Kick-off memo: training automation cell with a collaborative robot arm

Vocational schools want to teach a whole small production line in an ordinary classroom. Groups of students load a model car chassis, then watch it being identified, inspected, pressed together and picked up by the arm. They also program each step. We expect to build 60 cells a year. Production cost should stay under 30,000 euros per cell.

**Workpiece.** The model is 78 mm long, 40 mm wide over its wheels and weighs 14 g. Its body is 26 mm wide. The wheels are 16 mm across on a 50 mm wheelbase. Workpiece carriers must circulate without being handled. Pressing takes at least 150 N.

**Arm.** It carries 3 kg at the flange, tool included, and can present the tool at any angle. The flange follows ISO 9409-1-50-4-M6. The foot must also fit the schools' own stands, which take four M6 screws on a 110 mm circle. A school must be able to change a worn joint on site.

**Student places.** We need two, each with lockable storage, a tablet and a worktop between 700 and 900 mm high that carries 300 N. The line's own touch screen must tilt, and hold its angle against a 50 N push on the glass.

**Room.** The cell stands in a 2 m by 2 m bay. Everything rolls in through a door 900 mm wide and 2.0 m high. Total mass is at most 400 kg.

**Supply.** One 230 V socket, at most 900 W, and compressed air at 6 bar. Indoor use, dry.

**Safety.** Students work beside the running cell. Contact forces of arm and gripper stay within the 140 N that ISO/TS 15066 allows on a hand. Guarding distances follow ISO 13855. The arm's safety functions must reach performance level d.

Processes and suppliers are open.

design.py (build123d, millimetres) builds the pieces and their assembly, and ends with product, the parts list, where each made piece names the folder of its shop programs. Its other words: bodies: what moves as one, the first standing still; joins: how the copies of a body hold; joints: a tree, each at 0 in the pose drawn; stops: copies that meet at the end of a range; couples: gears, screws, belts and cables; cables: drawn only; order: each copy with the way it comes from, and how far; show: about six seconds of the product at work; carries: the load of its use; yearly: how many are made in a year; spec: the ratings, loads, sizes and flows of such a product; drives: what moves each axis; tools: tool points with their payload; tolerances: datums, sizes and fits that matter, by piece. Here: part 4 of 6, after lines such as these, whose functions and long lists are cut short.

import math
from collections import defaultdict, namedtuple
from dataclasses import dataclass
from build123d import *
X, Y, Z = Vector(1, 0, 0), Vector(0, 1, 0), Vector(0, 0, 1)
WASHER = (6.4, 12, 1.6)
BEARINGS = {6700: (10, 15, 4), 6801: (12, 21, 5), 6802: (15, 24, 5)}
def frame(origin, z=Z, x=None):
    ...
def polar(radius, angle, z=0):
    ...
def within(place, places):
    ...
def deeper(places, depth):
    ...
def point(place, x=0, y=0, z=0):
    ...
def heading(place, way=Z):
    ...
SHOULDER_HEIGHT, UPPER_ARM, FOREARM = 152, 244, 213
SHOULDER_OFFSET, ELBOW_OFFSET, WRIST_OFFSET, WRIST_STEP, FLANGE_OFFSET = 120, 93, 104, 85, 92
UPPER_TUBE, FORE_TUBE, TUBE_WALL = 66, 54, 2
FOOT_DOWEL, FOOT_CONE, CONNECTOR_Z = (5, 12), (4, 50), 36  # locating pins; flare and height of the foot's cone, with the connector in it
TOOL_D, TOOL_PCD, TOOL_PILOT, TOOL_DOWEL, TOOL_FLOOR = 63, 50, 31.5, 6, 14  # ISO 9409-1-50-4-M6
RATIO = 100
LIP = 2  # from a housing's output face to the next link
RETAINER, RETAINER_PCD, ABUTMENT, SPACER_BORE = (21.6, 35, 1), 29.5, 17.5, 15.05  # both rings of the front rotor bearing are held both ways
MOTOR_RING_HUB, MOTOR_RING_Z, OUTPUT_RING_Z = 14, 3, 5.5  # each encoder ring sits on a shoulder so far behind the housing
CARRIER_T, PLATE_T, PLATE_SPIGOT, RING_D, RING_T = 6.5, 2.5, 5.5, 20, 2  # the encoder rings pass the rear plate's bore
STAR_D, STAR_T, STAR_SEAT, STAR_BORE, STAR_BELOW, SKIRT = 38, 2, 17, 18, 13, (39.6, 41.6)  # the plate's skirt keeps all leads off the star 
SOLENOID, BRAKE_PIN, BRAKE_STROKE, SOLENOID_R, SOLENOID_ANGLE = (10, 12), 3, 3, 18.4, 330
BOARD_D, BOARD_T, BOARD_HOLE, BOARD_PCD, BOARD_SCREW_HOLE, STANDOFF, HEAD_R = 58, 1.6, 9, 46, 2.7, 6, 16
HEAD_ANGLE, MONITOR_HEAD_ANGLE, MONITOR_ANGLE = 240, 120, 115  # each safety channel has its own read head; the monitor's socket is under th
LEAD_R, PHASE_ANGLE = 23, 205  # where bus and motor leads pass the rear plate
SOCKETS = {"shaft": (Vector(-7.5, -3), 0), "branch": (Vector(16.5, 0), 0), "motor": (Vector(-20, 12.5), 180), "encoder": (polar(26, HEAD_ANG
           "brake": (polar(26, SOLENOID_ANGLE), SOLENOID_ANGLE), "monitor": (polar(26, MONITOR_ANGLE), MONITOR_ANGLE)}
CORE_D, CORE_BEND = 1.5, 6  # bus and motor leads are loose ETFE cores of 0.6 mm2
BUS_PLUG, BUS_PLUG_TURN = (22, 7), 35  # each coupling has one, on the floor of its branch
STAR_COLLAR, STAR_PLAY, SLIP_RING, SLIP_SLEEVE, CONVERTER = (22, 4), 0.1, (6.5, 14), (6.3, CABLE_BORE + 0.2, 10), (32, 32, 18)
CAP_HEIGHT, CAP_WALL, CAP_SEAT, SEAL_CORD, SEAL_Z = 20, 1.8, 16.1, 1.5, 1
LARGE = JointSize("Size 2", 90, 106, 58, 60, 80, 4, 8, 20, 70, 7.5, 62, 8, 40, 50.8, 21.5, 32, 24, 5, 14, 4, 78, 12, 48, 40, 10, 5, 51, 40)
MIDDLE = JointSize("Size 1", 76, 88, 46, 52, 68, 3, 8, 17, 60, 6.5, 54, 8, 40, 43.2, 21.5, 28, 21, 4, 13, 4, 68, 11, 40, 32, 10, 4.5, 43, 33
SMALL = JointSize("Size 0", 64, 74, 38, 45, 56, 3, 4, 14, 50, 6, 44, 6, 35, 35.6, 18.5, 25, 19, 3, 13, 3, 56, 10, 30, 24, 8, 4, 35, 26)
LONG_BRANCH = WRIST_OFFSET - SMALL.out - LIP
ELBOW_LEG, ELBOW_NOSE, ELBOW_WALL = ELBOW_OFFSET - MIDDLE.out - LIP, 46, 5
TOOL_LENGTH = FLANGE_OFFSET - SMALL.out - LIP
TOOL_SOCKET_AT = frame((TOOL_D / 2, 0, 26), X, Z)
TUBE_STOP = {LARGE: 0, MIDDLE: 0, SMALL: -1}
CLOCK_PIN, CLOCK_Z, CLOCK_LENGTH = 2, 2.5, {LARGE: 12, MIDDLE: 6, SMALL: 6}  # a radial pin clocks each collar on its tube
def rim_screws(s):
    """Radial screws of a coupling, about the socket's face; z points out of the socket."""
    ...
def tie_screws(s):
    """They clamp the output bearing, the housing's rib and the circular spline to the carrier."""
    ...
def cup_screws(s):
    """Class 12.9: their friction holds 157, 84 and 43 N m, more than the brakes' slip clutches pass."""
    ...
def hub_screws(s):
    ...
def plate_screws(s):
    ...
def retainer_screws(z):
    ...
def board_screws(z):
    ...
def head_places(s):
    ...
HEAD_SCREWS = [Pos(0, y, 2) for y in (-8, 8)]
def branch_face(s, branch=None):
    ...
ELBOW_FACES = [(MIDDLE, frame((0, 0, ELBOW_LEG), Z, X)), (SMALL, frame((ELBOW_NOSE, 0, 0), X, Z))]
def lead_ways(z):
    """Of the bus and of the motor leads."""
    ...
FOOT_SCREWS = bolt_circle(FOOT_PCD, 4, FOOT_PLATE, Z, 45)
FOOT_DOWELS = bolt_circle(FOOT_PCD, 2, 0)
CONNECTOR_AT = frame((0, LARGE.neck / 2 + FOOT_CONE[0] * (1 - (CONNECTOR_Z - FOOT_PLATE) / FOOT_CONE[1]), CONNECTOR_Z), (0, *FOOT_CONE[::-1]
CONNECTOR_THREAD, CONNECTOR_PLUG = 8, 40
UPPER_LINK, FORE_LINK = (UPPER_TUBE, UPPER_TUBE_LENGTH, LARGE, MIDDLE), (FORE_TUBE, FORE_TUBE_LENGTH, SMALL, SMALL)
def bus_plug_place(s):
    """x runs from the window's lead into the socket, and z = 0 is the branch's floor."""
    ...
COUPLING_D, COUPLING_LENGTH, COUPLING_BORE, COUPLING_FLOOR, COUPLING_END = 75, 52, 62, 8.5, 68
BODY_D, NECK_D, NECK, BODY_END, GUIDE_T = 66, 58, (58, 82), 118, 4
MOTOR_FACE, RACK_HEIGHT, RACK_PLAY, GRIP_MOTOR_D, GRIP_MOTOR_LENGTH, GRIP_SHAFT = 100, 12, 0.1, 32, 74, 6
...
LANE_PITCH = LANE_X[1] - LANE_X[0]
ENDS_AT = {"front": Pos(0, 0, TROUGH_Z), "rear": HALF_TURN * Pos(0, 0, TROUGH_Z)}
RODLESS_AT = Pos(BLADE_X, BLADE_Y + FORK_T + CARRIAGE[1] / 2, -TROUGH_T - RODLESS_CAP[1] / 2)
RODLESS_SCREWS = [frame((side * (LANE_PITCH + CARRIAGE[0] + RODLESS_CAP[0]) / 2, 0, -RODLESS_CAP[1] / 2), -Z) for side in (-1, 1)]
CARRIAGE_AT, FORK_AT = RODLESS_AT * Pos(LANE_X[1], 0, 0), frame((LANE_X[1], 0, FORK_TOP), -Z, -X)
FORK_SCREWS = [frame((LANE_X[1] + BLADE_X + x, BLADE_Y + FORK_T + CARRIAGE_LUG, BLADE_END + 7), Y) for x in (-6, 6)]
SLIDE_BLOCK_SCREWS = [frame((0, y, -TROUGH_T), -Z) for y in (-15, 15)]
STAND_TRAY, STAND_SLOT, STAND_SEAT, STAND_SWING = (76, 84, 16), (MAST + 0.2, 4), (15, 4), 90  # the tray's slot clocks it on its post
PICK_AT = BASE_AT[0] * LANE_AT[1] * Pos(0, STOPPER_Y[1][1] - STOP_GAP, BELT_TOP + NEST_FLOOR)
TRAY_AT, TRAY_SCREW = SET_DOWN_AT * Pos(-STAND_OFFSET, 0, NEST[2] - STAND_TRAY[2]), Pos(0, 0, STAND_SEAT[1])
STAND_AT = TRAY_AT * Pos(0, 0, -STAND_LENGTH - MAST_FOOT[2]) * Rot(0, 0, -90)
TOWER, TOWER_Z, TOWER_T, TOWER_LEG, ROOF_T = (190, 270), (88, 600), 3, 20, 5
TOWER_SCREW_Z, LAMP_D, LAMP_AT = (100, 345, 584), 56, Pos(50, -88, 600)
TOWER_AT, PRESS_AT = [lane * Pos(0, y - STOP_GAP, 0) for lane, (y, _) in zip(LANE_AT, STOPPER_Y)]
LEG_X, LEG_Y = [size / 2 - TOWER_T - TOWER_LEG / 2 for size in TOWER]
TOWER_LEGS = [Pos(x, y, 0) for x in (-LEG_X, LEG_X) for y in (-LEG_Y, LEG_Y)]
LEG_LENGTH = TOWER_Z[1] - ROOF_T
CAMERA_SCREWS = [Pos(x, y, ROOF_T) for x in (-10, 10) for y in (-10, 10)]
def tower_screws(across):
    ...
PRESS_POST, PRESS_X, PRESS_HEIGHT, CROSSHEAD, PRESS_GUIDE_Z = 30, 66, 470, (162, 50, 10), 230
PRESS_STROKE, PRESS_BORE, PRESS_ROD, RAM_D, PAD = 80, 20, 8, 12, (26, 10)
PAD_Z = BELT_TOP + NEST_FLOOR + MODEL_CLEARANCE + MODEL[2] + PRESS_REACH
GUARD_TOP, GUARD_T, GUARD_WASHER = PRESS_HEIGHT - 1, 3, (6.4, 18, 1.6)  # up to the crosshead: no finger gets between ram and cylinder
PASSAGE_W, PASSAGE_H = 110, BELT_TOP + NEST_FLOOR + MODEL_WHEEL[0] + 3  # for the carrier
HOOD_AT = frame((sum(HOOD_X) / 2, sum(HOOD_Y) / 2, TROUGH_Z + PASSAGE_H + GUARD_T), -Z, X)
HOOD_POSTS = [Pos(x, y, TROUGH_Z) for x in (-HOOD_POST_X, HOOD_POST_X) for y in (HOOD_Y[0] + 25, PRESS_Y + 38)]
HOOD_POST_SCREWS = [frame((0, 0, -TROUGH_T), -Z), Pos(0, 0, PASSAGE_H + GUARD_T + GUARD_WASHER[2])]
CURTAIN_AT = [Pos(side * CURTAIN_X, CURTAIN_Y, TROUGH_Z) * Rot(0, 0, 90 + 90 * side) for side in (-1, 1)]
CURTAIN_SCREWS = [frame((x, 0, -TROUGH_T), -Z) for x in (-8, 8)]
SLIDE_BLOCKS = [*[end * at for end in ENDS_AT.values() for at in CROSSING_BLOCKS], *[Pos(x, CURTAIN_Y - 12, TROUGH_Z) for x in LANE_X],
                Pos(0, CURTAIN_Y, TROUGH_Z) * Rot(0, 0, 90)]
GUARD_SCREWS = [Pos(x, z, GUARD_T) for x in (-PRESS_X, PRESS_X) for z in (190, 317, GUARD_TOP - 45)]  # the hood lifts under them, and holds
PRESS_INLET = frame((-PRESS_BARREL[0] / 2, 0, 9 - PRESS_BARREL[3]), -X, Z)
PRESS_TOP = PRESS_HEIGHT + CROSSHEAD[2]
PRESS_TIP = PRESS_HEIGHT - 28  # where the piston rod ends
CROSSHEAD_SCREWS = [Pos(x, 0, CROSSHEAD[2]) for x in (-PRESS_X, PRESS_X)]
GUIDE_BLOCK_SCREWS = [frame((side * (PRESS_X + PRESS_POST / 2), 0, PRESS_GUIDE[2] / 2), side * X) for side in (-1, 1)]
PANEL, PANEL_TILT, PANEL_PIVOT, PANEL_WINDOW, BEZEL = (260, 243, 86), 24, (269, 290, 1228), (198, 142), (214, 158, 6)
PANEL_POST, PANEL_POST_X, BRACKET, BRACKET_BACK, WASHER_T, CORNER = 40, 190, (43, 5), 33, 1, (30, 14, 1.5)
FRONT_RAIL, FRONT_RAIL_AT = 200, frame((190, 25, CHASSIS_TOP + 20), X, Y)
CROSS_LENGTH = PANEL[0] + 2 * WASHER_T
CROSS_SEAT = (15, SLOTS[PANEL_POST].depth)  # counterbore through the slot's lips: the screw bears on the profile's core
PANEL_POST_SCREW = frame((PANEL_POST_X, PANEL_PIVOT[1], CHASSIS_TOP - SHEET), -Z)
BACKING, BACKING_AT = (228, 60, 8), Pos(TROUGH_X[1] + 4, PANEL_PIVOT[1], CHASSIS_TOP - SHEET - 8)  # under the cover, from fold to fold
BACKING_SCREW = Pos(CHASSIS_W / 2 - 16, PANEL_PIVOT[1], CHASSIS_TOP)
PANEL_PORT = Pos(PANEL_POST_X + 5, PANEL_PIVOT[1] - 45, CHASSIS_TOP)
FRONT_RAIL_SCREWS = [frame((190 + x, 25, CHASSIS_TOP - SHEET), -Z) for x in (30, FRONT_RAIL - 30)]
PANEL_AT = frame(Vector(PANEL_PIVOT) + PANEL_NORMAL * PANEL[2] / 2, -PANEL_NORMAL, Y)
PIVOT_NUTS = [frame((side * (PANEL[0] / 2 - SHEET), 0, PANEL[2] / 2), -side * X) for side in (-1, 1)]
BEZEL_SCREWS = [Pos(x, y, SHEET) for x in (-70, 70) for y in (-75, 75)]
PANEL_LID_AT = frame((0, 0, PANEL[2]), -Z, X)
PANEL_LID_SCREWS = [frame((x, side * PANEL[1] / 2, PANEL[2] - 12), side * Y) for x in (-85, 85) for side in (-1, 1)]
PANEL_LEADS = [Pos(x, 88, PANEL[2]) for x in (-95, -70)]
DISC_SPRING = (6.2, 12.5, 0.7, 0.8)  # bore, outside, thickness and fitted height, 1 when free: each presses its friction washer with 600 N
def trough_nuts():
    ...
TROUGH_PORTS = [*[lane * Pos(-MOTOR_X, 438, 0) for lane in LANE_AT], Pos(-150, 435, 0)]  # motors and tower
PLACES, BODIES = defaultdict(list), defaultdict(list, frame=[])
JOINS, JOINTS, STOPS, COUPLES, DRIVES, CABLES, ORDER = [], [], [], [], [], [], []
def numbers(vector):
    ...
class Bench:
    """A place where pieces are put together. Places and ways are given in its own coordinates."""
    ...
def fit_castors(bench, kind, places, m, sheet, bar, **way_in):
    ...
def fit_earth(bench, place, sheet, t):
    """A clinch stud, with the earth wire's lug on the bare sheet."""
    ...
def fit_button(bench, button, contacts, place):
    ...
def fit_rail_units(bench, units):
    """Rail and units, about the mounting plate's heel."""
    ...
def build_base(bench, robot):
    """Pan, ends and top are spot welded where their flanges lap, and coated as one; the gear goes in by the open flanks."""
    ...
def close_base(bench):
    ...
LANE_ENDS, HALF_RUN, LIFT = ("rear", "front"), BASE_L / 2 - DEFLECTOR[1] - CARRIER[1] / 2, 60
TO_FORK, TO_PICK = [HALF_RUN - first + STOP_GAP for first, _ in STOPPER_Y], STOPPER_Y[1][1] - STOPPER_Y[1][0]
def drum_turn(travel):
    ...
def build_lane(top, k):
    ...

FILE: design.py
def build_transfer(top, k):
    """The fork waits at the end of its lane, and pushes each carrier that arrives over to the other."""
    name, bench = f"{LANE_ENDS[k]} transfer", top.beside(ENDS_AT[LANE_ENDS[k]])
    drive = [*bench.set("Transfer cylinder", RODLESS_AT), *bench.set("Transfer carriage", CARRIAGE_AT, name)]
    bench.step(drive, -Z, 40, [Y * 60, -Z * CHASSIS_HEIGHT])
    bench.screw("Cap", 4, 30, within(RODLESS_AT, RODLESS_SCREWS), then=[Y * 60, -Z * CHASSIS_HEIGHT])
    bench.put("Transfer fork", FORK_AT, Z, 120, name)
    bench.screw("Cap", 3, 8, FORK_SCREWS, name, travel=40, then=[-Z * CHASSIS_HEIGHT])
    own, other = [f"drive drum {lane}" for lane in ("AB", "BA")[k]]
    bench.joint(name, "slide", "frame", name, CARRIAGE_AT.position, -X, [0, LANE_PITCH], after={own: drum_turn(TO_FORK[k]), other: drum_turn(TO_PICK)})
    DRIVES.append({"joint": name, "by": drive, "rated": 24, "peak": 30, "speed": 200})


def build_tower(top):
    tower = top.aside(TOWER_AT)
    tower.put("Tower roof", Pos(0, 0, LEG_LENGTH))
    tower.fasten("Result lamp", [LAMP_AT])
    tower.put("Gland nut", LAMP_AT * Pos(0, 0, -ROOF_T - 5), -Z, 30)
    camera = tower.put("Inspection camera", Pos(0, 0, LEG_LENGTH), -Z, 30)
    tower.screw("Cap", 3, 8, within(Pos(0, 0, LEG_LENGTH), CAMERA_SCREWS))
    tower.put("Ring light", Pos(0, 0, LEG_LENGTH), -Z, 30, clamp=camera)
    tower.put("Tower leg", TOWER_LEGS, -Z, 30)
    tower.screw("Button", 5, 16, within(Pos(0, 0, TOWER_Z[1]), TOWER_LEGS))
    for name, out, away, across in (("Tower front", -Y, LEG_Y, LEG_X), ("Tower front", Y, LEG_Y, LEG_X), ("Tower side", X, LEG_X, LEG_Y),
                                    ("Tower side", -X, LEG_X, LEG_Y)):
        face = frame(out * (away + TOWER_LEG / 2), out, Z.cross(out))
        screws = within(face, tower_screws(across))
        tower.slot_nuts(TOWER_LEG, screws, TOWER_T, -Z, LEG_LENGTH)
        tower.put(name, face, out, 30)
        tower.screw("Button", 4, 8, screws)
    top.mount("tower", tower, Z, 120)
    top.screw("Cap", 5, 16, within(TOWER_AT, [frame(point(p, 0, 0, -TROUGH_T), -Z) for p in TOWER_LEGS]))


def build_press(top):
    press = top.aside(PRESS_AT)
    press.put("Crosshead", Pos(0, 0, PRESS_HEIGHT))
    upside_down = frame((0, 0, PRESS_TOP), -Z, X)
    barrel, piston = press.unit({"Press cylinder": None, "Press piston": "ram"}, upside_down, Z, 60)
    press.fasten("Press safety valve", [upside_down * PRESS_INLET])
    press.put("Press ram", Pos(0, 0, PAD_Z + PAD[1]), -Z, 30, "ram")  # screwed onto the rod with thread lock
    press.put("Press guide", Pos(0, 0, PRESS_GUIDE_Z), -Z, 100)
    press.put("Press pad", Pos(0, 0, PAD_Z), -Z, 30, "ram")
    press.screw("Countersunk", 6, 20, [frame((0, 0, PAD_Z), -Z)], "ram", lock="thread lock")
    press.put("Press upright", [Pos(x, 0, 0) for x in (-PRESS_X, PRESS_X)], -Z, 300)
    press.screw("Cap", 8, 25, within(Pos(0, 0, PRESS_HEIGHT), CROSSHEAD_SCREWS))
    press.screw("Button", 6, 45, within(Pos(0, 0, PRESS_GUIDE_Z), GUIDE_BLOCK_SCREWS))
    for out in (-Y, Y):
        face = frame(out * PRESS_POST / 2, out, Z.cross(out))
        press.slot_nuts(PRESS_POST, within(face, GUARD_SCREWS), GUARD_T, -Z, GUARD_TOP)
        press.put("Press guard", face, out, 30)
        press.put("Guard washer", within(face, GUARD_SCREWS), out, 20)
        press.screw("Button", 6, 12, deeper(within(face, GUARD_SCREWS), -GUARD_WASHER[2]))
    top.mount("press", press, Z, 120)
    top.screw("Cap", 8, 25, within(PRESS_AT, [frame((x, 0, -TROUGH_T), -Z) for x in (-PRESS_X, PRESS_X)]))
    press.joint("press", "slide", "frame", "ram", (0, 0, PRESS_TIP), -Z, [0, PRESS_STROKE])
    DRIVES.append({"joint": "press", "by": [barrel, piston], "rated": 170, "peak": 188, "speed": 200})


def build_hood(top):
    for name, at in zip(("Light curtain sender", "Light curtain receiver"), CURTAIN_AT):
        top.put(name, at, Z, 60)
        top.screw("Cap", 3, 8, within(at, CURTAIN_SCREWS))
    below, above = [[post * screw for post in HOOD_POSTS] for screw in HOOD_POST_SCREWS]
    top.put("Hood post", HOOD_POSTS, Z, 60)
    top.screw("Cap", 6, 16, below)
    top.put("Guard hood", HOOD_AT, Z, PASSAGE_H + 4, then=[-X * CHASSIS_W / 2])
    top.put("Guard washer", deeper(above, GUARD_WASHER[2]), Z, 20)
    top.screw("Button", 6, 16, above)

def build_touch_panel(top):
    x, y, z = PANEL_PIVOT
    top.put("Backing bar", BACKING_AT, -Z, 160)
    top.screw("Button", 6, 10, [BACKING_SCREW])
    top.put("Panel post", Pos(PANEL_POST_X, y, CHASSIS_TOP))
    top.screw("Cap", 8, 25, deeper([PANEL_POST_SCREW], -BACKING[2]))
    top.put("Cross profile", frame((PANEL_POST_X, y - CROSS_LENGTH / 2, z), Y, Z))
    top.screw("Cap", 8, 45, [Pos(PANEL_POST_X, y, z + PANEL_POST / 2 - CROSS_SEAT[1])], travel=60)
    box = top.aside(PANEL_AT, "touch panel")
    housing = box.put("Panel housing", Location())
    JOINS.extend([nut, housing, "press"] for nut in box.fasten("Clinch nut M6", PIVOT_NUTS))
    JOINS.append([*box.unit({"Touch panel": None, "Touch screen": None}, Location(), -Z, 60), "glue"])
    box.screw("Button", 3, 6, BEZEL_SCREWS, lock="thread lock")
    lid = box.put("Panel lid", PANEL_LID_AT, Z, 40)
    box.put("Small grommet", PANEL_LEADS, Z, 20, snap=lid)
    box.screw("Tapping", 4.2, 9.5, PANEL_LID_SCREWS)
    for across in (-1, 1):
        for up in (-1, 1):
            box.put("Panel corner", frame((across * PANEL[0] / 2, up * PANEL[1] / 2, PANEL[2] / 2), across * up * Z, across * X), across * X, 30, glue=housing)
    top.mount("touch panel", box, X, 100)
    for side in (-1, 1):
        cheek = top.beside(frame((x, y + side * CROSS_LENGTH / 2, z), side * Y, X))
        washer = cheek.put("Friction washer", Pos(0, 0, -WASHER_T), Z, 30)
        cheek.put("Panel bracket", Location(), Z, 30)
        cheek.screw("Button", 8, 20, [Pos(PANEL_POST_X - x, 0, BRACKET[1])])
        cheek.put("Disc spring", Pos(0, 0, BRACKET[1]), Z, 30, "touch panel")
        cheek.screw("Button", 6, 16, [Pos(0, 0, BRACKET[1] + DISC_SPRING[3])], "touch panel", lock="thread lock")
    top.joint("panel tilt", "hinge", "frame", "touch panel", PANEL_PIVOT, Y, [-3, 31], holds_by=[washer, housing])


def build_station_top(base):
    top = base.aside()
    trough = top.put("Trough", Pos(0, 0, TROUGH_Z - TROUGH_T))
    JOINS.extend([nut, trough, "press"] for nut in top.fasten("Clinch nut M6", within(Pos(0, 0, TROUGH_Z - TROUGH_T), trough_nuts())))
    skins = [top.put("Console", CONSOLE_AT, -X, 30, weld=trough), top.put("Chassis cover", COVER_AT, X, 30, weld=trough)]
    for name, at, way in zip(("Chassis front", "Chassis rear"), CHASSIS_END_AT, (-Y, Y)):
        end = top.put(name, at, way, 60)
        JOINS.extend([end, other, "weld"] for other in (trough, *skins))
    top.put("Filter regulator", AIR_UNIT_AT, Y, 30)
    top.screw("Tapping", 4.8, 13, within(AIR_UNIT_AT, AIR_UNIT_SCREWS))
    top.put("Large grommet", [PANEL_PORT, PRESS_PORT], Z, 20, snap=skins[1])
    top.put("Trough grommet", [Pos(p.position.X, p.position.Y, TROUGH_Z) for p in TROUGH_PORTS], Z, 20, snap=trough)
    for place in (*CONSOLE_STOPS, PANEL_STOP_AT):
        fit_button(top, "Emergency stop", "Stop contacts", place)
    top.put("Slide block", SLIDE_BLOCKS, Z, 70)
    top.screw("Cap", 5, 12, [at * p for at in SLIDE_BLOCKS for p in SLIDE_BLOCK_SCREWS])
    for k in range(2):
        build_lane(top, k)
    for k, turn in enumerate((HALF_TURN, Location())):
        end = top.beside(turn * BRIDGE_AT)
        end.put("Lane bridge", Location(), Z, 80)
        end.screw("Cap", 5, 12, BRIDGE_SCREWS, then=[Y * 60, -Z * CHASSIS_HEIGHT])
        build_transfer(top, k)
        wing = end.aside(Pos(0, 0, BRIDGE[2]))
        wing.put("Deflector", Location())
        wing.put("Wear strip", WEAR_STRIP_AT, -Z, 20)
        wing.screw("Cap", 4, 10, within(WEAR_STRIP_AT, WEAR_STRIP_SCREWS))
        end.mount(f"{LANE_ENDS[k]} deflector", wing, Z, 30)
        end.screw("Cap", 5, 12, DEFLECTOR_SCREWS)
    build_tower(top)
    build_press(top)
    build_hood(top)
    rail = top.aside()
    profile = rail.put("Front rail", FRONT_RAIL_AT)
    rail.slot_nuts(40, FRONT_RAIL_SCREWS, SHEET, X, FRONT_RAIL)
    rail.put("Profile cap", FRONT_RAIL_AT * Pos(0, 0, FRONT_RAIL), X, 20, press=profile)
    top.mount("front rail", rail, Z, 30)
    top.screw("Button", 6, 12, FRONT_RAIL_SCREWS, then=[Y * 60, -Z * CHASSIS_HEIGHT])
    build_touch_panel(top)
    base.mount("station top", top, Z, 60)
    for screws, inward in ((CHASSIS_SCREWS[:3], Y), (CHASSIS_SCREWS[3:], -Y)):
        base.screw("Tapping", 4.8, 13, deeper(screws, SHEET - PAN_T), travel=100, then=[inward * 100, -X * BASE_W])


def build_deck(cell):
    planks = [cell.put("Deck plank with port" if k in (0, 5) else "Deck plank", at, Z, 60) for k, at in enumerate(PLANK_AT)]
    for port, plank in ((CABINET_PORT, planks[0]), (REAR_PORT, planks[5])):
        cell.put("Deck bush", port * Pos(0, 0, BASE_TOP - PAN_T - port.position.Z), Z, 60, press=plank)
    cell.screw("Cap", 6, 16, within(BASE_AT[1], deeper(DECK_SCREWS, SHEET - PAN_T)), travel=100, then=[X * BASE_W])
    edge = cell.beside(DECK_EDGE_AT)
    strap_screws, edge_screws = within(Pos(STRAP_X, 0, 0), STRAP_SCREWS), [Pos(x, 0, WASHER[2]) for x in EDGE_SCREWS_X]
    for screws, under in ((strap_screws, STRAP[2]), (edge_screws, WASHER[2])):
        edge.slot_nuts(30, screws, under, X, DECK_W)
    edge.put("Deck strap", Pos(STRAP_X, 0, 0), Z, 20)
    edge.screw("Button", 6, 12, strap_screws)
    edge.put("Washer M6", deeper(edge_screws, WASHER[2]), Z, 20)
    edge.screw("Button", 6, 10, edge_screws)
    plate_screws_at, stand_screws = within(CABINET_PLATE_AT, PLATE_SCREWS), within(STAND_AT, MAST_SCREWS)
    pedestal_at, mast_at = Pos(ARM_X, ARM_Y, DECK_Z), Pos(MAST_X, MAST_Y, DECK_Z)
    for screws, under in ((CABINET_SCREWS, SHEET), (plate_screws_at, 2 * SHEET), (within(pedestal_at, PEDESTAL_SCREWS), PEDESTAL_T),
                          (within(mast_at, MAST_SCREWS) + stand_screws, MAST_FOOT[2])):
        cell.slot_nuts(40, screws, under, X, DECK_W)
    box = cell.aside()
    shell = box.put("Cabinet shell", CABINET_AT)
    for at in CABINET_END_AT:
        box.put("Cabinet end", at, Y, 230, weld=shell)
    fit_earth(box, SHELL_EARTH, shell, SHEET)
    box.unit({"Isolator plate": None, "Isolator knob": None}, ISOLATOR_AT, -Y, 30)
    box.put("Isolator body", ISOLATOR_AT, Y, 200)
    cell.mount("control cabinet", box, Z, 60)
    cell.screw("Button", 6, 12, CABINET_SCREWS)
    cell.beside(CABINET_PLATE_AT).put("Mounting plate", UPRIGHT_AT, Y, 160)
    cell.screw("Button", 6, 12, plate_screws_at)
    fit_rail_units(cell.beside(CABINET_PLATE_AT), CABINET_UNITS)
    cover = cell.aside()
    fit_earth(cover, LID_EARTH, cover.put("Cabinet lid", CABINET_LID_AT), SHEET)
    fit_button(cover, "Emergency stop", "Stop contacts", LID_STOP_AT)
    fit_button(cover, "Reset button", "Reset contacts", RESET_AT)
    cell.mount("cabinet lid", cover, Y, 60)
    cell.screw("Tapping", 4.2, 9.5, CABINET_LID_SCREWS)
    stand = cell.aside(pedestal_at)
    stand.put("Pedestal column", Pos(0, 0, PEDESTAL_T))
    stand.put("Pedestal foot", Location(), -Z, 30)
    seat = stand.put("Pedestal top", Pos(0, 0, PEDESTAL_T + COLUMN_LENGTH), Z, 30)
    stand.screw("Countersunk", 8, 30, column_screws(0, -Z) + column_screws(ARM_Z - DECK_Z, Z))
    stand.put("Dowel 5x12", within(Pos(0, 0, ARM_Z - DECK_Z - FOOT_DOWEL[1] / 2), FOOT_DOWELS), Z, 20, press=seat)
    cell.mount("pedestal", stand, Z, 60)
    cell.screw("Cap", 6, 20, within(pedestal_at, PEDESTAL_SCREWS))
    post = cell.aside()
    post.put("Set-down post", STAND_AT * Pos(0, 0, MAST_FOOT[2]))
    post.put("Mast foot", STAND_AT, -Z, 30)
    post.screw("Countersunk", 8, 30, [STAND_AT * frame((0, 0, 0), -Z)])
    post.put("Set-down tray", TRAY_AT, Z, 30)
    post.screw("Cap", 8, 25, [TRAY_AT * TRAY_SCREW])
    cell.mount("set-down stand", post, Z, 60)
    cell.screw("Cap", 6, 20, stand_screws)
    return mast_at, planks


def build_mast(cell, at):
    mast = cell.aside(at)
    profile = mast.put("Mast", Pos(0, 0, MAST_FOOT[2]))
    mast.put("Mast foot", Location(), -Z, 30)
    mast.screw("Countersunk", 8, 30, [frame((0, 0, 0), -Z)])
    head = mast.beside(Pos(0, 0, MAST_HEAD_Z - DECK_Z))
    head.slot_nuts(MAST, HEAD_BRACKET_SCREWS, HEAD_BRACKET[2], Z, 100)
    mast.put("Profile cap", Pos(0, 0, MAST_TOP - DECK_Z), Z, 20, press=profile)
    head.put("Head bracket", HEAD_BRACKET_AT, X, 40)
    head.screw("Button", 6, 12, HEAD_BRACKET_SCREWS[:1])
    head.fasten("Ball head", HEAD_BRACKET_SCREWS[1:])
    head.fasten("Mast camera", deeper(HEAD_BRACKET_SCREWS[1:], -BALL_HEAD))
    cell.mount("mast", mast, Y, 60)
    cell.screw("Cap", 6, 20, within(at, MAST_SCREWS))


def build_joint(cell, name, s, at, housing, case, output, span, rating, flip=False):
    """One joint, built aside. case and output name the bodies of its two sides; flip: the housing is the side that moves.
    It is changed as a plug-in unit. On the bench, the output ring is warmed and lifted off to free flange and tube, and the rear plate lifts over both rings."""
    rotor, brake, bench, size = f"{name} rotor", f"{name} brake", cell.aside(at, case), s.name
    up, rings = lambda z: Pos(0, 0, z), {"Rotor bearing outer ring": case, "Rotor bearing inner ring": rotor}
    shell = bench.put(housing, Location())
    bench.unit({f"{size} output bearing outer ring": case, f"{size} output bearing inner ring": output}, Location(), -Z, 30)
    flexspline = bench.put(f"{size} flexspline", up(s.race_w), Z, s.length, output)
    bench.screw("Cap", s.cup_screw, 2 * s.hub_screw + 4, cup_screws(s), output)
    bench.put(f"{size} circular spline", up(s.spline_z), Z, s.length)
    # The spindle is finished outside the housing, with the shaft's other end on the anvil and the punch on the ring that grips: no press goes through a ball.
    seat, spindle = bench.aside(), bench.aside(body=rotor)
    carrier = seat.put(f"{size} stator carrier", up(s.carrier_z))
    front_outer, front_inner = seat.unit(rings, up(s.carrier_z + CARRIER_T - BEARINGS[6802][2]), Z, 20)
    seat.put("Bearing retainer", up(s.carrier_z + CARRIER_T), Z, 20)
    seat.screw("Button", 2.5, 6, retainer_screws(s.carrier_z + CARRIER_T + RETAINER[2]))
    shaft = spindle.put(f"{size} rotor shaft", Location())
    spindle.mount(f"{name} front bearing", seat, -Z, 30)
    spindle.put("Bearing spacer", up(s.carrier_z - 0.5), -Z, 20)
    generator = spindle.put(f"{size} wave generator", up(s.spline_z), -Z, 20, press=shaft)
    magnets = spindle.put(f"{size} rotor", up(s.stack_z), Z, s.length, glue=shaft)
    stator = spindle.put(f"{size} stator", up(s.stack_z), Z, s.length, case, glue=shell)  # foil in the air gap centres it until it is in the housing
    slip = spindle.put(f"{size} brake friction ring", up(s.star_z), Z, 40, press=shaft)
    spindle.put("Brake star wheel", up(s.star_z) * Rot(0, 0, SOLENOID_ANGLE + 45), Z, 40, press=slip)
    spindle.put("Star wheel collar", up(s.star_z + STAR_T + STAR_PLAY), Z, 40)
    _, rear_inner = spindle.unit(rings, up(s.length - PLATE_SPIGOT), Z, 30)
    spindle.put("Motor encoder ring", up(s.length + MOTOR_RING_Z), Z, 20, press=shaft)
    tube_outer, _ = spindle.unit({"Tube bearing outer ring": rotor, "Tube bearing inner ring": output}, up(s.spline_z - BEARINGS[6700][2]), -Z, 20)
    bench.mount(f"{name} spindle", spindle, Z, s.length)
    bench.screw("Cap", 3, s.tie_screw, tie_screws(s))
    bench.put("Wave spring", up(s.length - PLATE_SPIGOT + BEARINGS[6802][2]), Z, 20)
    plate = bench.put(f"{size} rear plate", up(s.length), Z, 30)
    bench.screw("Cap", 2.5, 8, plate_screws(s))
    bench.put("Long cable bush", lead_ways(s.length - PLATE_SPIGOT), Z, 20, press=plate)
    bench.put("Short cable bush", frame((s.rear_bore / 2, 0, s.window_z), X), X, 40, press=shell)
    solenoid, pin = bench.unit({"Brake solenoid": case, "Brake pin": brake}, Pos(polar(SOLENOID_R, SOLENOID_ANGLE, s.length + PLATE_T)), Z, 30)
    # the tube is bonded into the flange and cured first, and then slides into its bearing by hand
    hub = bench.aside(body=output)
    flange = hub.put(f"{size} output flange", Location())
    tube = hub.put(f"{size} cable tube", Location(), Z, 20, glue=flange)
    bench.mount(f"{name} output", hub, -Z, s.length + 20)
    bench.screw("Cap", s.hub_screw, 2 * s.hub_screw + 4, hub_screws(s), output)
    bench.put("Output encoder ring", up(s.length + OUTPUT_RING_Z), Z, 20, output, glue=tube)
    for head in head_places(s):
        bench.put("Encoder head", head, Z, 20)
        bench.screw("Button", 2.5, 6, within(head, HEAD_SCREWS))  # low heads, clear of the parts under the board
    bench.fasten("Board standoff", board_screws(s.length + PLATE_T))
    board = bench.put("Drive board", up(s.board_z), Z, 20)
    if not span:
        sleeve = bench.put("Slip ring sleeve", up(s.board_z - 2 - SLIP_SLEEVE[2]), Z, 30, output, press=tube)
        slip_case, stem = bench.unit({"Slip ring case": output, "Slip ring stem": case}, up(s.board_z), Z, 30)
        JOINS.extend([[slip_case, sleeve, "press"], [stem, board, "glue"]])
    # the bus leads are threaded with bare crimped contacts, which then go into their housings; a coupling is plugged just before it is shut
    socket, _ = bench.unit({"Bus socket": case, "Bus plug": case}, bus_plug_place(s), X, 50)
    bench.put(f"{size} cap seal", up(s.length + SEAL_Z), Z, 20)
    bench.put(f"{size} cap", up(s.length), Z, 30)
    bench.screw("Cap", 2.5, 12, board_screws(s.length + CAP_SEAT))
    JOINS.extend([a, b, "press"] for a, b in ((tube_outer, generator), (front_outer, carrier), (front_inner, shaft), (rear_inner, shaft)))
    JOINS.extend([[solenoid, plate, "glue"], [socket, shell, "glue"]])
    bench.joint(name, "hinge", *((output, case) if flip else (case, output)), (0, 0, s.out), Z, span)
    bench.joint(rotor, "hinge", case, rotor, (0, 0, s.out), Z)
    bench.joint(brake, "slide", case, brake, polar(SOLENOID_R, SOLENOID_ANGLE, s.length), -Z, [0, BRAKE_STROKE])
    COUPLES.append({"follows": rotor, "drive": name, "ratio": RATIO if flip else -RATIO, "between": [generator, flexspline], "unit": True})
    DRIVES.append({"joint": name, "by": [stator, magnets], **dict(zip(("rated", "peak", "speed"), rating)), "brake": True})
    DRIVES.append({"joint": brake, "by": [solenoid, pin], "rated": 1.5, "peak": 3, "speed": 200})
    return bench


def couple(cell, s, face, body, travel=30):
    """Radial screws and the rubber band over them, at a socket's face."""
    socket = cell.beside(face, body)
    socket.screw("Countersunk", s.rim_screw, 2 * s.rim_screw + 2, rim_screws(s), travel=travel, lock="thread lock")
    socket.wind(f"{s.name} band", Pos(0, 0, 0.5 - s.spigot))  # slipped on before the coupling is shut, and stretched over the screws after


def build_tube(cell, name, body, start, way, link):
    """A tube with its two bonded and pinned collars; start is the near socket's face."""
    bench, (tube, length, near, far) = cell.aside(body=body), link
    side = Z if abs(way.Z) < 0.5 else Y
    pipe = bench.put(name, frame(start + way * TUBE_STOP[near], way, side))
    for s, at, out in ((near, 0, way), (far, TUBE_STOP[near] + length + TUBE_STOP[far], -way)):
        end = bench.beside(frame(start + way * at, out, side))
        collar = end.put(f"{s.name} collar", Location(), -Z, 30, glue=pipe)
        end.put(f"Dowel {CLOCK_PIN}x{CLOCK_LENGTH[s]}", frame((tube / 2 - TUBE_WALL, 0, CLOCK_Z), X), X, 20, press=collar)
    cell.mount(body + " tube", bench, way, 30)


FOOT_AT = Pos(ARM_X, ARM_Y, ARM_Z)
SHOULDER = Vector(ARM_X, ARM_Y, ARM_Z + SHOULDER_HEIGHT)
UPPER_ROOT = SHOULDER + Y * SHOULDER_OFFSET
ELBOW = UPPER_ROOT + Z * UPPER_ARM
FORE_ROOT = ELBOW - Y * ELBOW_OFFSET
WRIST_1 = FORE_ROOT + X * FOREARM
WRIST_2 = WRIST_1 + Y * WRIST_OFFSET
WRIST_3 = WRIST_2 + X * WRIST_STEP
TOOL_AT = frame(WRIST_3 - Z * FLANGE_OFFSET, -Z, -X)
TURN = [-360, 360]
ARM_JOINTS = {  # size, centre, way to the cap, way to the branch, housing, its body, the output's body, range, rated and peak torque, speed
    "base": (LARGE, SHOULDER, Z, Y, "Size 2 housing", "shoulder link", "frame", TURN, (40, 56, 180)),
    "shoulder": (LARGE, UPPER_ROOT, Y, Z, "Size 2 housing", "upper arm", "shoulder link", TURN, (40, 56, 180)),
    "elbow": (MIDDLE, ELBOW, Y, -Z, "Size 1 housing", "upper arm", "forearm", [-250, 70],
              (24, 28, 180)),  # 160 either side of straight, where the arm meets itself; the controller counts to 360
    "wrist 1": (SMALL, WRIST_1, -Y, -X, "Size 0 housing", "forearm", "wrist 1 link", TURN, (7.8, 12, 360)),
    "wrist 2": (SMALL, WRIST_2, -X, -Y, "Size 0 long housing", "wrist 1 link", "wrist 2 link", TURN, (7.8, 12, 360)),
    "wrist 3": (SMALL, WRIST_3, Z, -X, "Size 0 housing", "wrist 2 link", "tool", None, (7.8, 12, 360)),  # endless, on a slip ring
}
ARM_BODIES = {body for *_, case, output, _, _ in ARM_JOINTS.values() for body in (case, output)} - {"frame"}
JOINT_AT = {name: frame(centre - cap * s.out, cap, branch) for name, (s, centre, cap, branch, *_) in ARM_JOINTS.items()}


def build_arm(cell):
    """Mast, press and pedestal stand within its reach: safety planes keep it 25 clear of them, and one more stops it at the bay's rear edge.
    Its force is limited to the 140 N of ISO/TS 15066.
    Two processors in each joint watch position and current, and either one takes the torque off and drops the brake."""
    foot = cell.beside(FOOT_AT)
    foot.put("Arm foot", Location(), Z, 30)
    foot.screw("Cap", 6, 20, FOOT_SCREWS, lock="thread lock")
    foot.fasten("Arm connector", [CONNECTOR_AT])
    for name, (s, _, cap, branch, housing, case, output, span, rating) in ARM_JOINTS.items():
        at, flip = JOINT_AT[name], name in ("base", "shoulder")
        if name == "elbow":
            build_tube(cell, "Upper arm tube", case, UPPER_ROOT + Z * LARGE.branch, Z, UPPER_LINK)
            couple(cell, LARGE, JOINT_AT["shoulder"] * branch_face(LARGE), case)
        if name == "wrist 1":
            bend = frame(FORE_ROOT, Y, X)
            cell.put("Elbow bend", bend, -Y, 30, case)
            couple(cell, MIDDLE, bend * ELBOW_FACES[0][1], case)
            build_tube(cell, "Forearm tube", case, FORE_ROOT + X * ELBOW_NOSE, X, FORE_LINK)
            couple(cell, SMALL, bend * ELBOW_FACES[1][1], case)
        cell.mount(f"{name} joint", build_joint(cell, name, s, at, housing, case, output, span, rating, flip), cap if flip else -branch, 30)
        if flip:
            couple(cell, s, at * Pos(0, 0, -LIP), output)
        else:
            couple(cell, s, at * branch_face(s, LONG_BRANCH if "long" in housing else None), case, 60)
    flange_at = TOOL_AT * Pos(0, 0, -TOOL_LENGTH)
    end = cell.aside(flange_at, "tool")
    flange = end.put("Tool flange", Location())
    end.put("Tool converter", Pos(0, 0, TOOL_LENGTH - TOOL_FLOOR - CONVERTER[2]), -Z, 60, glue=flange)
    cell.mount("tool flange", end, -Z, 30)
    couple(cell, SMALL, flange_at * frame((0, 0, 0), -Z, X), "tool")
    cell.fasten("Tool plug", [flange_at * TOOL_SOCKET_AT], "tool")
    build_gripper(cell.beside(TOOL_AT, "tool"), flange)


def build_gripper(tool, flange):
    tool.put("Dowel 6x12", Pos(0, TOOL_PCD / 2, -6), Z, 20, press=flange)
    coupling = tool.put("Gripper coupling", Location(), Z, 30)
    for port in (GRIPPER_LEAD_AT, WRIST_CAMERA_AT):
        tool.put("Gripper lead bush", port * Pos(0, 0, (COUPLING_BORE - COUPLING_D) / 2 - 0.1), heading(port), 20, press=coupling)
    tool.screw("Cap", 6, 16, COUPLING_SCREWS, travel=70)
    tool.put("Wrist camera", WRIST_CAMERA_AT, Y, 20)
    tool.screw("Button", 3, 8, within(WRIST_CAMERA_AT, WRIST_CAMERA_SCREWS), lock="nylon patch")
    hand = tool.aside()
    hand.put("Gripper body", Location())
    motor, shaft = hand.unit({"Gripper motor": None, "Gripper motor shaft": "pinion"}, Pos(0, 0, MOTOR_FACE), -Z, 80)
    hand.screw("Countersunk", 3, 10, GRIP_MOTOR_SCREWS)
    pinion = hand.put("Gripper pinion", Pos(0, 0, RACK_FLOOR + 1), Z, 20, "pinion", glue=shaft)
    racks = [hand.put("Gripper rack", turn * Pos(0, 0, RACK_FLOOR + RACK_PLAY / 2), Z, 20, jaw) for jaw, turn in JAW_TURNS.items()]
    hand.put("Guide plate", Pos(0, 0, BODY_END), Z, 20)
    hand.screw("Countersunk", 3, 10, GUIDE_SCREWS)
    for turn in JAW_TURNS.values():
        end = hand.beside(turn)
        end.put("Rack cover", Location(), Y, 20)
        end.screw("Button", 3, 8, RACK_COVER_SCREWS, lock="nylon patch")
    for jaw, turn in JAW_TURNS.items():
        hand.put("Gripper jaw", turn * Pos(0, 0, JAW_TOP), Z, 20, jaw)
        hand.screw("Countersunk", 3, 30, within(turn, JAW_SCREWS), jaw)
    for jaw, turn in JAW_TURNS.items():
        side = hand.beside(turn, jaw)
        finger = side.put("Gripper finger", FINGER_AT, Y, 20)
        side.screw("Button", 4, 16, FINGER_SCREWS, lock="thread lock")
        side.put("Finger pad", FINGER_AT * Pos(0, FINGER_TIP - FINGER_PAD[1] / 2, FINGER_T), Z, 30, glue=finger)
    tool.mount("gripper", hand, Z, 40)
    tool.screw("Countersunk", 3, 8, BODY_SCREWS)
    half = JAW_TRAVEL / 2
    tool.joint("gripper", "hinge", "tool", "pinion", (0, 0, RACK_FLOOR), Z, [round(way * math.degrees(half / PINION_R), 1) for way in (-1, 1)])
    for (jaw, turn), rack in zip(JAW_TURNS.items(), racks):
        tool.joint(jaw, "slide", "tool", jaw, (0, 0, BODY_END), heading(turn, Y), [-half, half])
        COUPLES.append({"follows": jaw, "drive": "gripper", "ratio": round(math.radians(PINION_R), 5), "between": [rack, pinion]})
    # the driver limits the motor's 3.4 N m to 2.2; the racks' guides take a quarter of the force, and leave 92 N at each finger
    DRIVES.append({"joint": "gripper", "by": [motor, shaft], "rated": 2.2, "peak": 2.2, "speed": 480, "brake": True})


def build_trolley(cell, k):
    hand = ("Left", "Right")[k]
    bench = cell.aside(TROLLEY_AT[k])
    bench.put("Trolley floor", FLOOR_AT)
    fit_castors(bench, "Trolley", TROLLEY_CASTORS, 10, SHEET, TROLLEY_BAR)
    bench.put("Ballast plate", BALLAST_AT, Z, 60)
    bench.screw("Button", 6, 12, within(BALLAST_AT, BALLAST_SCREWS))
    side = bench.put("Trolley side", SIDE_AT[0], -X, 40)
    back = bench.put("Trolley back", BACK_AT, X, 60)
    apron = bench.put("Apron", APRON_AT, X, 60)
    bench.put("Shelf", SHELF_AT, X, TROLLEY_W)
    jamb = bench.put("Trolley side", SIDE_AT[1], X, 40)
    bench.screw("Tapping", 4.2, 9.5, FLOOR_SCREWS + BACK_SCREWS + APRON_SCREWS + SHELF_SCREWS)
    for wall, at in ((side, SIDE_AT[0]), (jamb, SIDE_AT[1]), (back, BACK_AT)):
        bench.beside(at).put("Grip trim", frame((0, GRIP_Z - TROLLEY_MIDDLE, 0), -Z, X), -Z, 20, snap=wall)
    top = bench.put(f"{hand} worktop", WORKTOP_AT, Z, 30)
    bench.screw("Tapping", 4.2, 19, WORKTOP_SCREWS)
    post = bench.beside(Pos(POST_X[k], POST_Y, TROLLEY_TOP))
    post.put("Post plate", Pos(0, 0, -POST_PLATE[1]) * Rot(0, 0, LEAD_TURN[k]), -Z, 30)
    post.screw("Tapping", 4.2, 25, POST_PLATE_SCREWS)
    profile = post.put("Screen post", Location(), Z, 60)
    post.screw("Cap", 8, 25, [frame((0, 0, -POST_PLATE[1]), -Z)])
    if k:
        post.put("Post clip", Pos(0, 0, WORKTOP_T + POST_CLIP_Z), Y, 40, clamp=profile)
    screen, pivot = f"{hand.lower()} tablet", cell.beside(TABLET_PIVOT[k])
    bench.put("Marker plate", frame((MARKER_X[k], 2 * SHEET, MARKER_TOP - MARKER[1] / 2), -Y, X), -Y, 30, glue=apron)
    trolley = cell.beside(TROLLEY_AT[k])
    cell.mount(f"{hand.lower()} trolley", bench, -Y, 60)
    trolley.put("Docking sleeve", deeper(DOCK_SCREWS, SHEET + DOCK_GAP), -Z, 300)
    trolley.screw("Cap", 8, 55, DOCK_SCREWS)
    held = pivot.aside()
    foot, head = held.unit({"Tilt mount foot": None, "Tilt mount head": screen}, Location(), Z, 30)  # its stud is set in thread lock
    held.unit({"Tablet": screen, "Tablet screen": screen}, TABLET_AT, heading(TABLET_AT), 30)
    held.screw("Button", 4, 8, within(TABLET_AT, TABLET_SCREWS), screen)
    pivot.mount(screen, held, Z, 30)
    pivot.joint(f"{screen} tilt", "hinge", "frame", screen, (0, 0, 0), Y, [-30, 20], holds_by=[foot, head])
    build_door(trolley, hand.lower(), jamb)
    return top

def build_door(trolley, hand, jamb):
    door, locks = f"{hand} door", [f"{hand} {height} lock" for height in ("lower", "upper")]
    leaf = trolley.aside(body=door)
    pane = leaf.put("Door", DOOR_AT)
    hinges = [leaf.unit({"Door hinge leaf": "frame", "Door hinge tab": door}, Pos(HINGE_X, HINGE_Y, z), -X, 50) for z in HINGE_Z]
    leaf.screw("Button", 5, 16, [frame((HINGE_SCREW_X, -DOOR_T - 3, z), -Y) for z in HINGE_Z])
    leaf.fasten("Nut M5", [frame((HINGE_SCREW_X, 0, z), Y) for z in HINGE_Z])
    for latch, z in zip(locks, LOCK_Z):
        at = leaf.beside(frame((LOCK_X, -DOOR_T, z), -Y, X))
        barrel_and_plug = at.unit({"Lock barrel": door, "Lock plug": latch}, Location(), Z, 30)
        at.put("Lock nut", Location(), -Z, 20)
        at.put("Lock cam", Location(), -Z, 20, latch)
        at.screw("Button", 6, 10, [frame((0, 0, -LOCK_LENGTH - 2.1), -Z)], latch, lock="thread lock")
        at.joint(latch, "hinge", door, latch, (0, 0, 0), Z, [0, 90], holds_by=barrel_and_plug)
    trolley.mount(door, leaf, -X, 7.5, [-Y * 80])
    trolley.screw("Tapping", 4.2, 13, HINGE_LEAF_SCREWS)
    trolley.joint(door, "hinge", "frame", door, (HINGE_X, HINGE_Y, HINGE_Z[1]), -Z, [0, DOOR_SWING], after={lock: 90 for lock in locks})
    STOPS.extend([{"joint": door, "at": 0, "between": [pane, jamb]}, {"joint": door, "at": DOOR_SWING, "between": hinges[1]}])


TABLET_PIVOT = [at * Pos(x, POST_Y, WORKTOP_Z + POST_HEIGHT + MOUNT_PIVOT) * Rot(0, 0, turn) for at, x, turn in zip(TROLLEY_AT, POST_X, TABLET_TURN)]
# rail units: width, height and depth
RAIL_UNITS = {"Breaker": (36, 85, 72), "Power supply": (60, 125, 115), "PLC": (110, 100, 75), "Safety relay": (23, 100, 112), "Ethernet switch": (45, 100, 87),
              "Terminal block": (62, 60, 45), "Switched terminals": (21, 60, 45), "Circuit protector": (36, 90, 98), "Contactor": (27, 70, 64),
              "Belt controller": (23, 90, 90), "Valve terminal": (120, 80, 60), "Guard relay": (23, 100, 112)}
CABINET_UNITS = [("Terminal block", -225), ("Circuit protector", -170), ("Contactor", -130), ("Contactor", -100), ("Safety relay", -65), ("Ethernet switch", -20),
                 ("PLC", 70), ("Power supply", 165), ("Breaker", 225)]
STATION_UNITS = [("Terminal block", -225), ("Circuit protector", -172), ("Ethernet switch", -128), ("PLC", -46), ("Switched terminals", 24), ("Belt controller", 50),
                 ("Belt controller", 77), ("Valve terminal", 152), ("Guard relay", 228)]
PLUG_AT = frame((BASE_X[1] + MAINS_INLET.position.X, BASE_Y + BASE_L + 40, 18.5), Y, X)
MAT, MAT_AT, HUB, HUB_AT, MODEL_AT = (270, 150, 3), Pos(-485, 110, WORKTOP_Z), (72, 45, 27), Pos(78, 300, WORKTOP_Z), Pos(268, 165, WORKTOP_Z)


def build_cell():
    cell = Bench(steps=ORDER)
    robot_base, station = cell.beside(BASE_AT[1]), cell.aside(BASE_AT[0])
    build_base(robot_base, True)
    mast_at, planks = build_deck(cell)
    close_base(robot_base)
    build_arm(cell)
    build_mast(cell, mast_at)
    build_base(station, False)
    build_station_top(station)
    close_base(station)
    cell.mount("station", station, -X, 300)
    # the model only lies in its nest: at the pick place the hand lifts it out, and swings it about the arm's base to the stand
    cell.joint("model", "turn-slide", "carrier B", "model", (ARM_X, ARM_Y + TO_PICK, PICK_AT.position.Z), Z, {"slide": [0, LIFT], "turn": [0, STAND_SWING]}, lifts_off=True,
               comes_out=True, after={"drive drum B": drum_turn(TO_PICK), "model.slide": LIFT})
    STOPS.append({"joint": "model.slide", "at": 0, "between": [BODIES["model"][0], BODIES["carrier B"][0]]})
    for turn in (Location(), Pos(2 * BAR_MIDDLE, 2 * BASE_Y + BASE_L, 0) * Rot(0, 0, 180)):
        end = cell.beside(turn)
        end.put("Docking bar", BAR_AT, -Y, 30)
        end.screw("Button", 6, 16, [p for at in BASE_AT for p in within(at, BAR_SCREWS)])
    left, right = [build_trolley(cell, k) for k in range(2)]
    cell.put("Mains plug", PLUG_AT, Z, 60)
    pendant, = cell.set("Teach pendant", PENDANT_AT)
    cell.step([pendant, *cell.set("Pendant stop", PENDANT_AT * Pos(110, 88, PENDANT[2]))], Z, 30)
    JOINS.extend([pendant, plank, "rests"] for plank in planks[2:5])
    cell.put("Bench mat", MAT_AT, Z, 30, rests=left)
    for name, at in (("Parts bin", BIN_AT), ("Network hub", HUB_AT), ("Model chassis", MODEL_AT)):
        cell.put(name, at, Z, 30, rests=right)


def copies(name, piece):
    return [at * piece for at in PLACES[name]]


# ---------------------------------------------------------------- wiring and air
BLACK, GREY, AIR, EARTH, NETWORK, SAFETY = "black rubber", "grey plastic", "#2f74b8 plastic", "#9cc02a plastic", "green plastic", "yellow plastic"
RED, BLUE, SWITCHED = "red plastic", "blue plastic", "orange plastic"  # 24 V, 0 V, and 24 V behind the contactors
BUS, PHASES = (RED, BLUE, GREY), (RED, "black plastic", "white plastic")  # the bus is 48 V, 0 V and the RS-485 pair
TOOL_LEAD, TOOL_BEND = 2.8, 9
Spot = namedtuple("Spot", "at body")


def course(corners_at, radius):
    """Body, place and direction along straight runs with round bends; a corner that is a plain point stays with the frame."""
    spots = [Spot(Vector(c), "frame") if not isinstance(c, Spot) else c for c in corners_at]
    ways = [(b[0] - a[0]).normalized() for a, b in zip(spots, spots[1:])]
    through = [(spots[0][1], spots[0][0], ways[0])]
    for (at, body), before, after in zip(spots[1:], ways, ways[1:]):
        turn = math.radians(before.get_angle(after))
        if turn < 0.01:
            through.append((body, at, before))
            continue
        inward = (after - before * before.dot(after)).normalized()
        start, steps = at - before * radius * math.tan(turn / 2), math.ceil(turn / 0.53)
        for a in (turn * k / steps for k in range(steps + 1)):
            place = start + before * radius * math.sin(a) + inward * radius * (1 - math.cos(a))
            if (place - through[-1][1]).length > 0.3:
                through.append((body, place, before * math.cos(a) + inward * math.sin(a)))
    if (spots[-1][0] - through[-1][1]).length > 0.3:
        through.append((spots[-1][1], spots[-1][0], ways[-1]))
    return through


def lay(d, finish, corners_at, bend=None):
    CABLES.append({"d": d, "finish": finish, "through": [[body, numbers(at), numbers(way)] for body, at, way in course(corners_at, bend or 4 * d)]})


def lay_cores(d, finishes, corners_at, bend):
    """Three loose cores side by side, which slide on each other when a joint twists them."""
    through = course(corners_at, bend)
    for k, finish in enumerate(finishes):
        last, points = through[0][2], []
        side = heading(frame((0, 0, 0), last), polar(d / math.sqrt(3), 120 * k))
        for body, at, way in through:
            if last.get_angle(way) > 0.1:
                side = side.rotate(Axis((0, 0, 0), last.cross(way)), last.get_angle(way))
            points.append([body, numbers(at + side), numbers(way)])
            last = way
        CABLES.append({"d": d, "finish": finish, "through": points})


def on(place, body, *spots):
    return [Spot(point(place, *spot), body) for spot in spots]


def mouth(s, socket, above=1.8):
    """Where a lead enters its plug on the drive board."""
    return SOCKETS[socket][0] + Z * (s.board_z + BOARD_T + above)


def through_shaft(name):
    """From its plug on a joint's board, down the hollow shaft."""
    s, *_, case, _, _, _ = ARM_JOINTS[name]
    start = mouth(s, "shaft")
    return on(JOINT_AT[name], case, start, (2, 0, start.Z), (2, 0, s.length - 15), (0, 0, s.length - 35))


def slack_loop(name):
    """From the bus plug in a joint's branch, three quarters round its floor and to its middle: the loop takes up the next joint's turns."""
    s, *_, case, _, _, _ = ARM_JOINTS[name]
    plug, floor = bus_plug_place(s), frame((s.floor_x + CORE_BEND, 0, s.out), X, Z)
    straight = on(JOINT_AT[name] * plug, case, (BUS_PLUG[0], 0, CORE_BEND), (1.55 * s.window_r - CORE_BEND - 1, 0, CORE_BEND))
    return straight + on(JOINT_AT[name] * floor, case, *[polar(s.window_r - 2, angle) for angle in (165, 225, 290)], (0, 0, 0))


def wire_joint(name):
    s, *_, case, _, _, _ = ARM_JOINTS[name]
    at, bus, motor, top = JOINT_AT[name], mouth(s, "branch"), mouth(s, "motor"), s.board_z + BOARD_T
    socket = point(bus_plug_place(s), 0, 0, CORE_BEND)
    lay_cores(CORE_D, BUS, on(at, case, bus, (LEAD_R, 0, bus.Z), (LEAD_R, 0, s.window_z), (socket.X, 0, s.window_z), socket), CORE_BEND)
    coil, rim = max(LEAD_R, (s.air_gap + s.spline_d) / 4), BOARD_D / 2 + 0.3
    jog = [polar(coil, PHASE_ANGLE, s.windings_top + 2), polar(LEAD_R, PHASE_ANGLE, s.star_z - 1)] * (s.star_z - s.windings_top > 15)
    start = polar(coil if jog else LEAD_R, PHASE_ANGLE, s.windings_top)
    round_boss = [(-rim, -3.5, top + 3), (-rim, 3.5, top + 2.5), motor - X * 7, motor]
    lay_cores(CORE_D, PHASES, on(at, case, start, *jog, polar(LEAD_R, PHASE_ANGLE, top + 3), *round_boss), CORE_BEND)
    round_rim = lambda angle, z, socket: [polar(rim + 1, angle, z), polar(rim + 1, angle, top + 1.4), mouth(s, socket, 1.4)]
    coil_end = polar(SOLENOID_R + 3, SOLENOID_ANGLE, s.length + PLATE_T + 1.5)
    for finish, side in ((RED, -0.5), ("black plastic", 0.5)):
        lead = [coil_end, coil_end + Z * 2.5, *round_rim(SOLENOID_ANGLE, coil_end.Z + 2.5, "brake")]
        lay(0.8, finish, on(at * Pos(polar(side, SOLENOID_ANGLE + 90)), case, *lead), 2.45)
    head, second = [point(place, 4, 0, z) for place, z in zip(head_places(s), (3, 1))]
    lay(0.6, GREY, on(at, case, head, *round_rim(HEAD_ANGLE, head.Z, "encoder")))
    under = s.board_z - 1.4
    lay(0.6, GREY, on(at, case, second, polar(rim, MONITOR_HEAD_ANGLE, second.Z), polar(rim, MONITOR_ANGLE, under), SOCKETS["monitor"][0] + Z * under), 1.8)


def wire_arm():
    connector, flange, last = FOOT_AT * CONNECTOR_AT, TOOL_AT * Pos(0, 0, -TOOL_LENGTH), JOINT_AT["wrist 3"]
    for name in ARM_JOINTS:
        wire_joint(name)
    for run in (through_shaft("base") + on(FOOT_AT, "frame", (0, 0, CONNECTOR_Z - 3.5)) + on(connector, "frame", (0, 0, -CONNECTOR_THREAD)),
                through_shaft("shoulder") + slack_loop("base")[::-1],
                slack_loop("shoulder") + slack_loop("elbow")[::-1],
                through_shaft("elbow") + [Spot(FORE_ROOT, "forearm")] + slack_loop("wrist 1")[::-1],
                through_shaft("wrist 1") + slack_loop("wrist 2")[::-1],
                through_shaft("wrist 2") + slack_loop("wrist 3")[::-1]):
        lay_cores(CORE_D, BUS, run, CORE_BEND)
    stem_top, plug_z = SMALL.board_z + BOARD_T, TOOL_SOCKET_AT.position.Z
    lay_cores(0.8, BUS, on(last, "wrist 2 link", (0, 0, stem_top), (0, 0, stem_top + 5), mouth(SMALL, "shaft")), 3)
    lay(TOOL_LEAD, GREY, on(last, "tool", (0, 0, SMALL.board_z - SLIP_RING[1])) + on(flange, "tool", (0, 0, TOOL_LENGTH - TOOL_FLOOR - CONVERTER[2])))
    lay(TOOL_LEAD, GREY, on(flange, "tool", (CONVERTER[0] / 2, 0, plug_z), (TOOL_D / 2 - 6, 0, plug_z)))
    level, motor_back = GRIPPER_LEAD_AT.position.Z, MOTOR_FACE - GRIP_MOTOR_LENGTH
    lay(TOOL_LEAD, BLACK, on(TOOL_AT, "tool", (46, 0, -2), (46, 0, level), (4, 0, level), (4, 0, motor_back)), TOOL_BEND)
    lay(2, BLACK, on(TOOL_AT, "tool", (0, COUPLING_D / 2, 25), (0, 28, 25), (0, 20, 30), (0, GRIP_MOTOR_D / 2, 30)))


def terminals_of(plate, units):
    """For each unit on a rail, a function that gives a terminal on top of it (end 1) or under it (end -1)."""
    def unit(name, middle):
        return lambda x=0, depth=25, end=1: point(plate, middle + x, SHEET + depth, RAIL_Z + end * RAIL_UNITS[name][1] / 2)

    return [unit(*entry) for entry in units]


def level(at, z):
    return Vector(at.X, at.Y, z)


def bridge(d, finish, a, b, z):
    lay(d, finish, [a, level(a, z), level(b, z), b])


def on_controller(x, y):
    return point(BASE_AT[1] * CONTROLLER_AT, x, y, CONTROLLER[2])
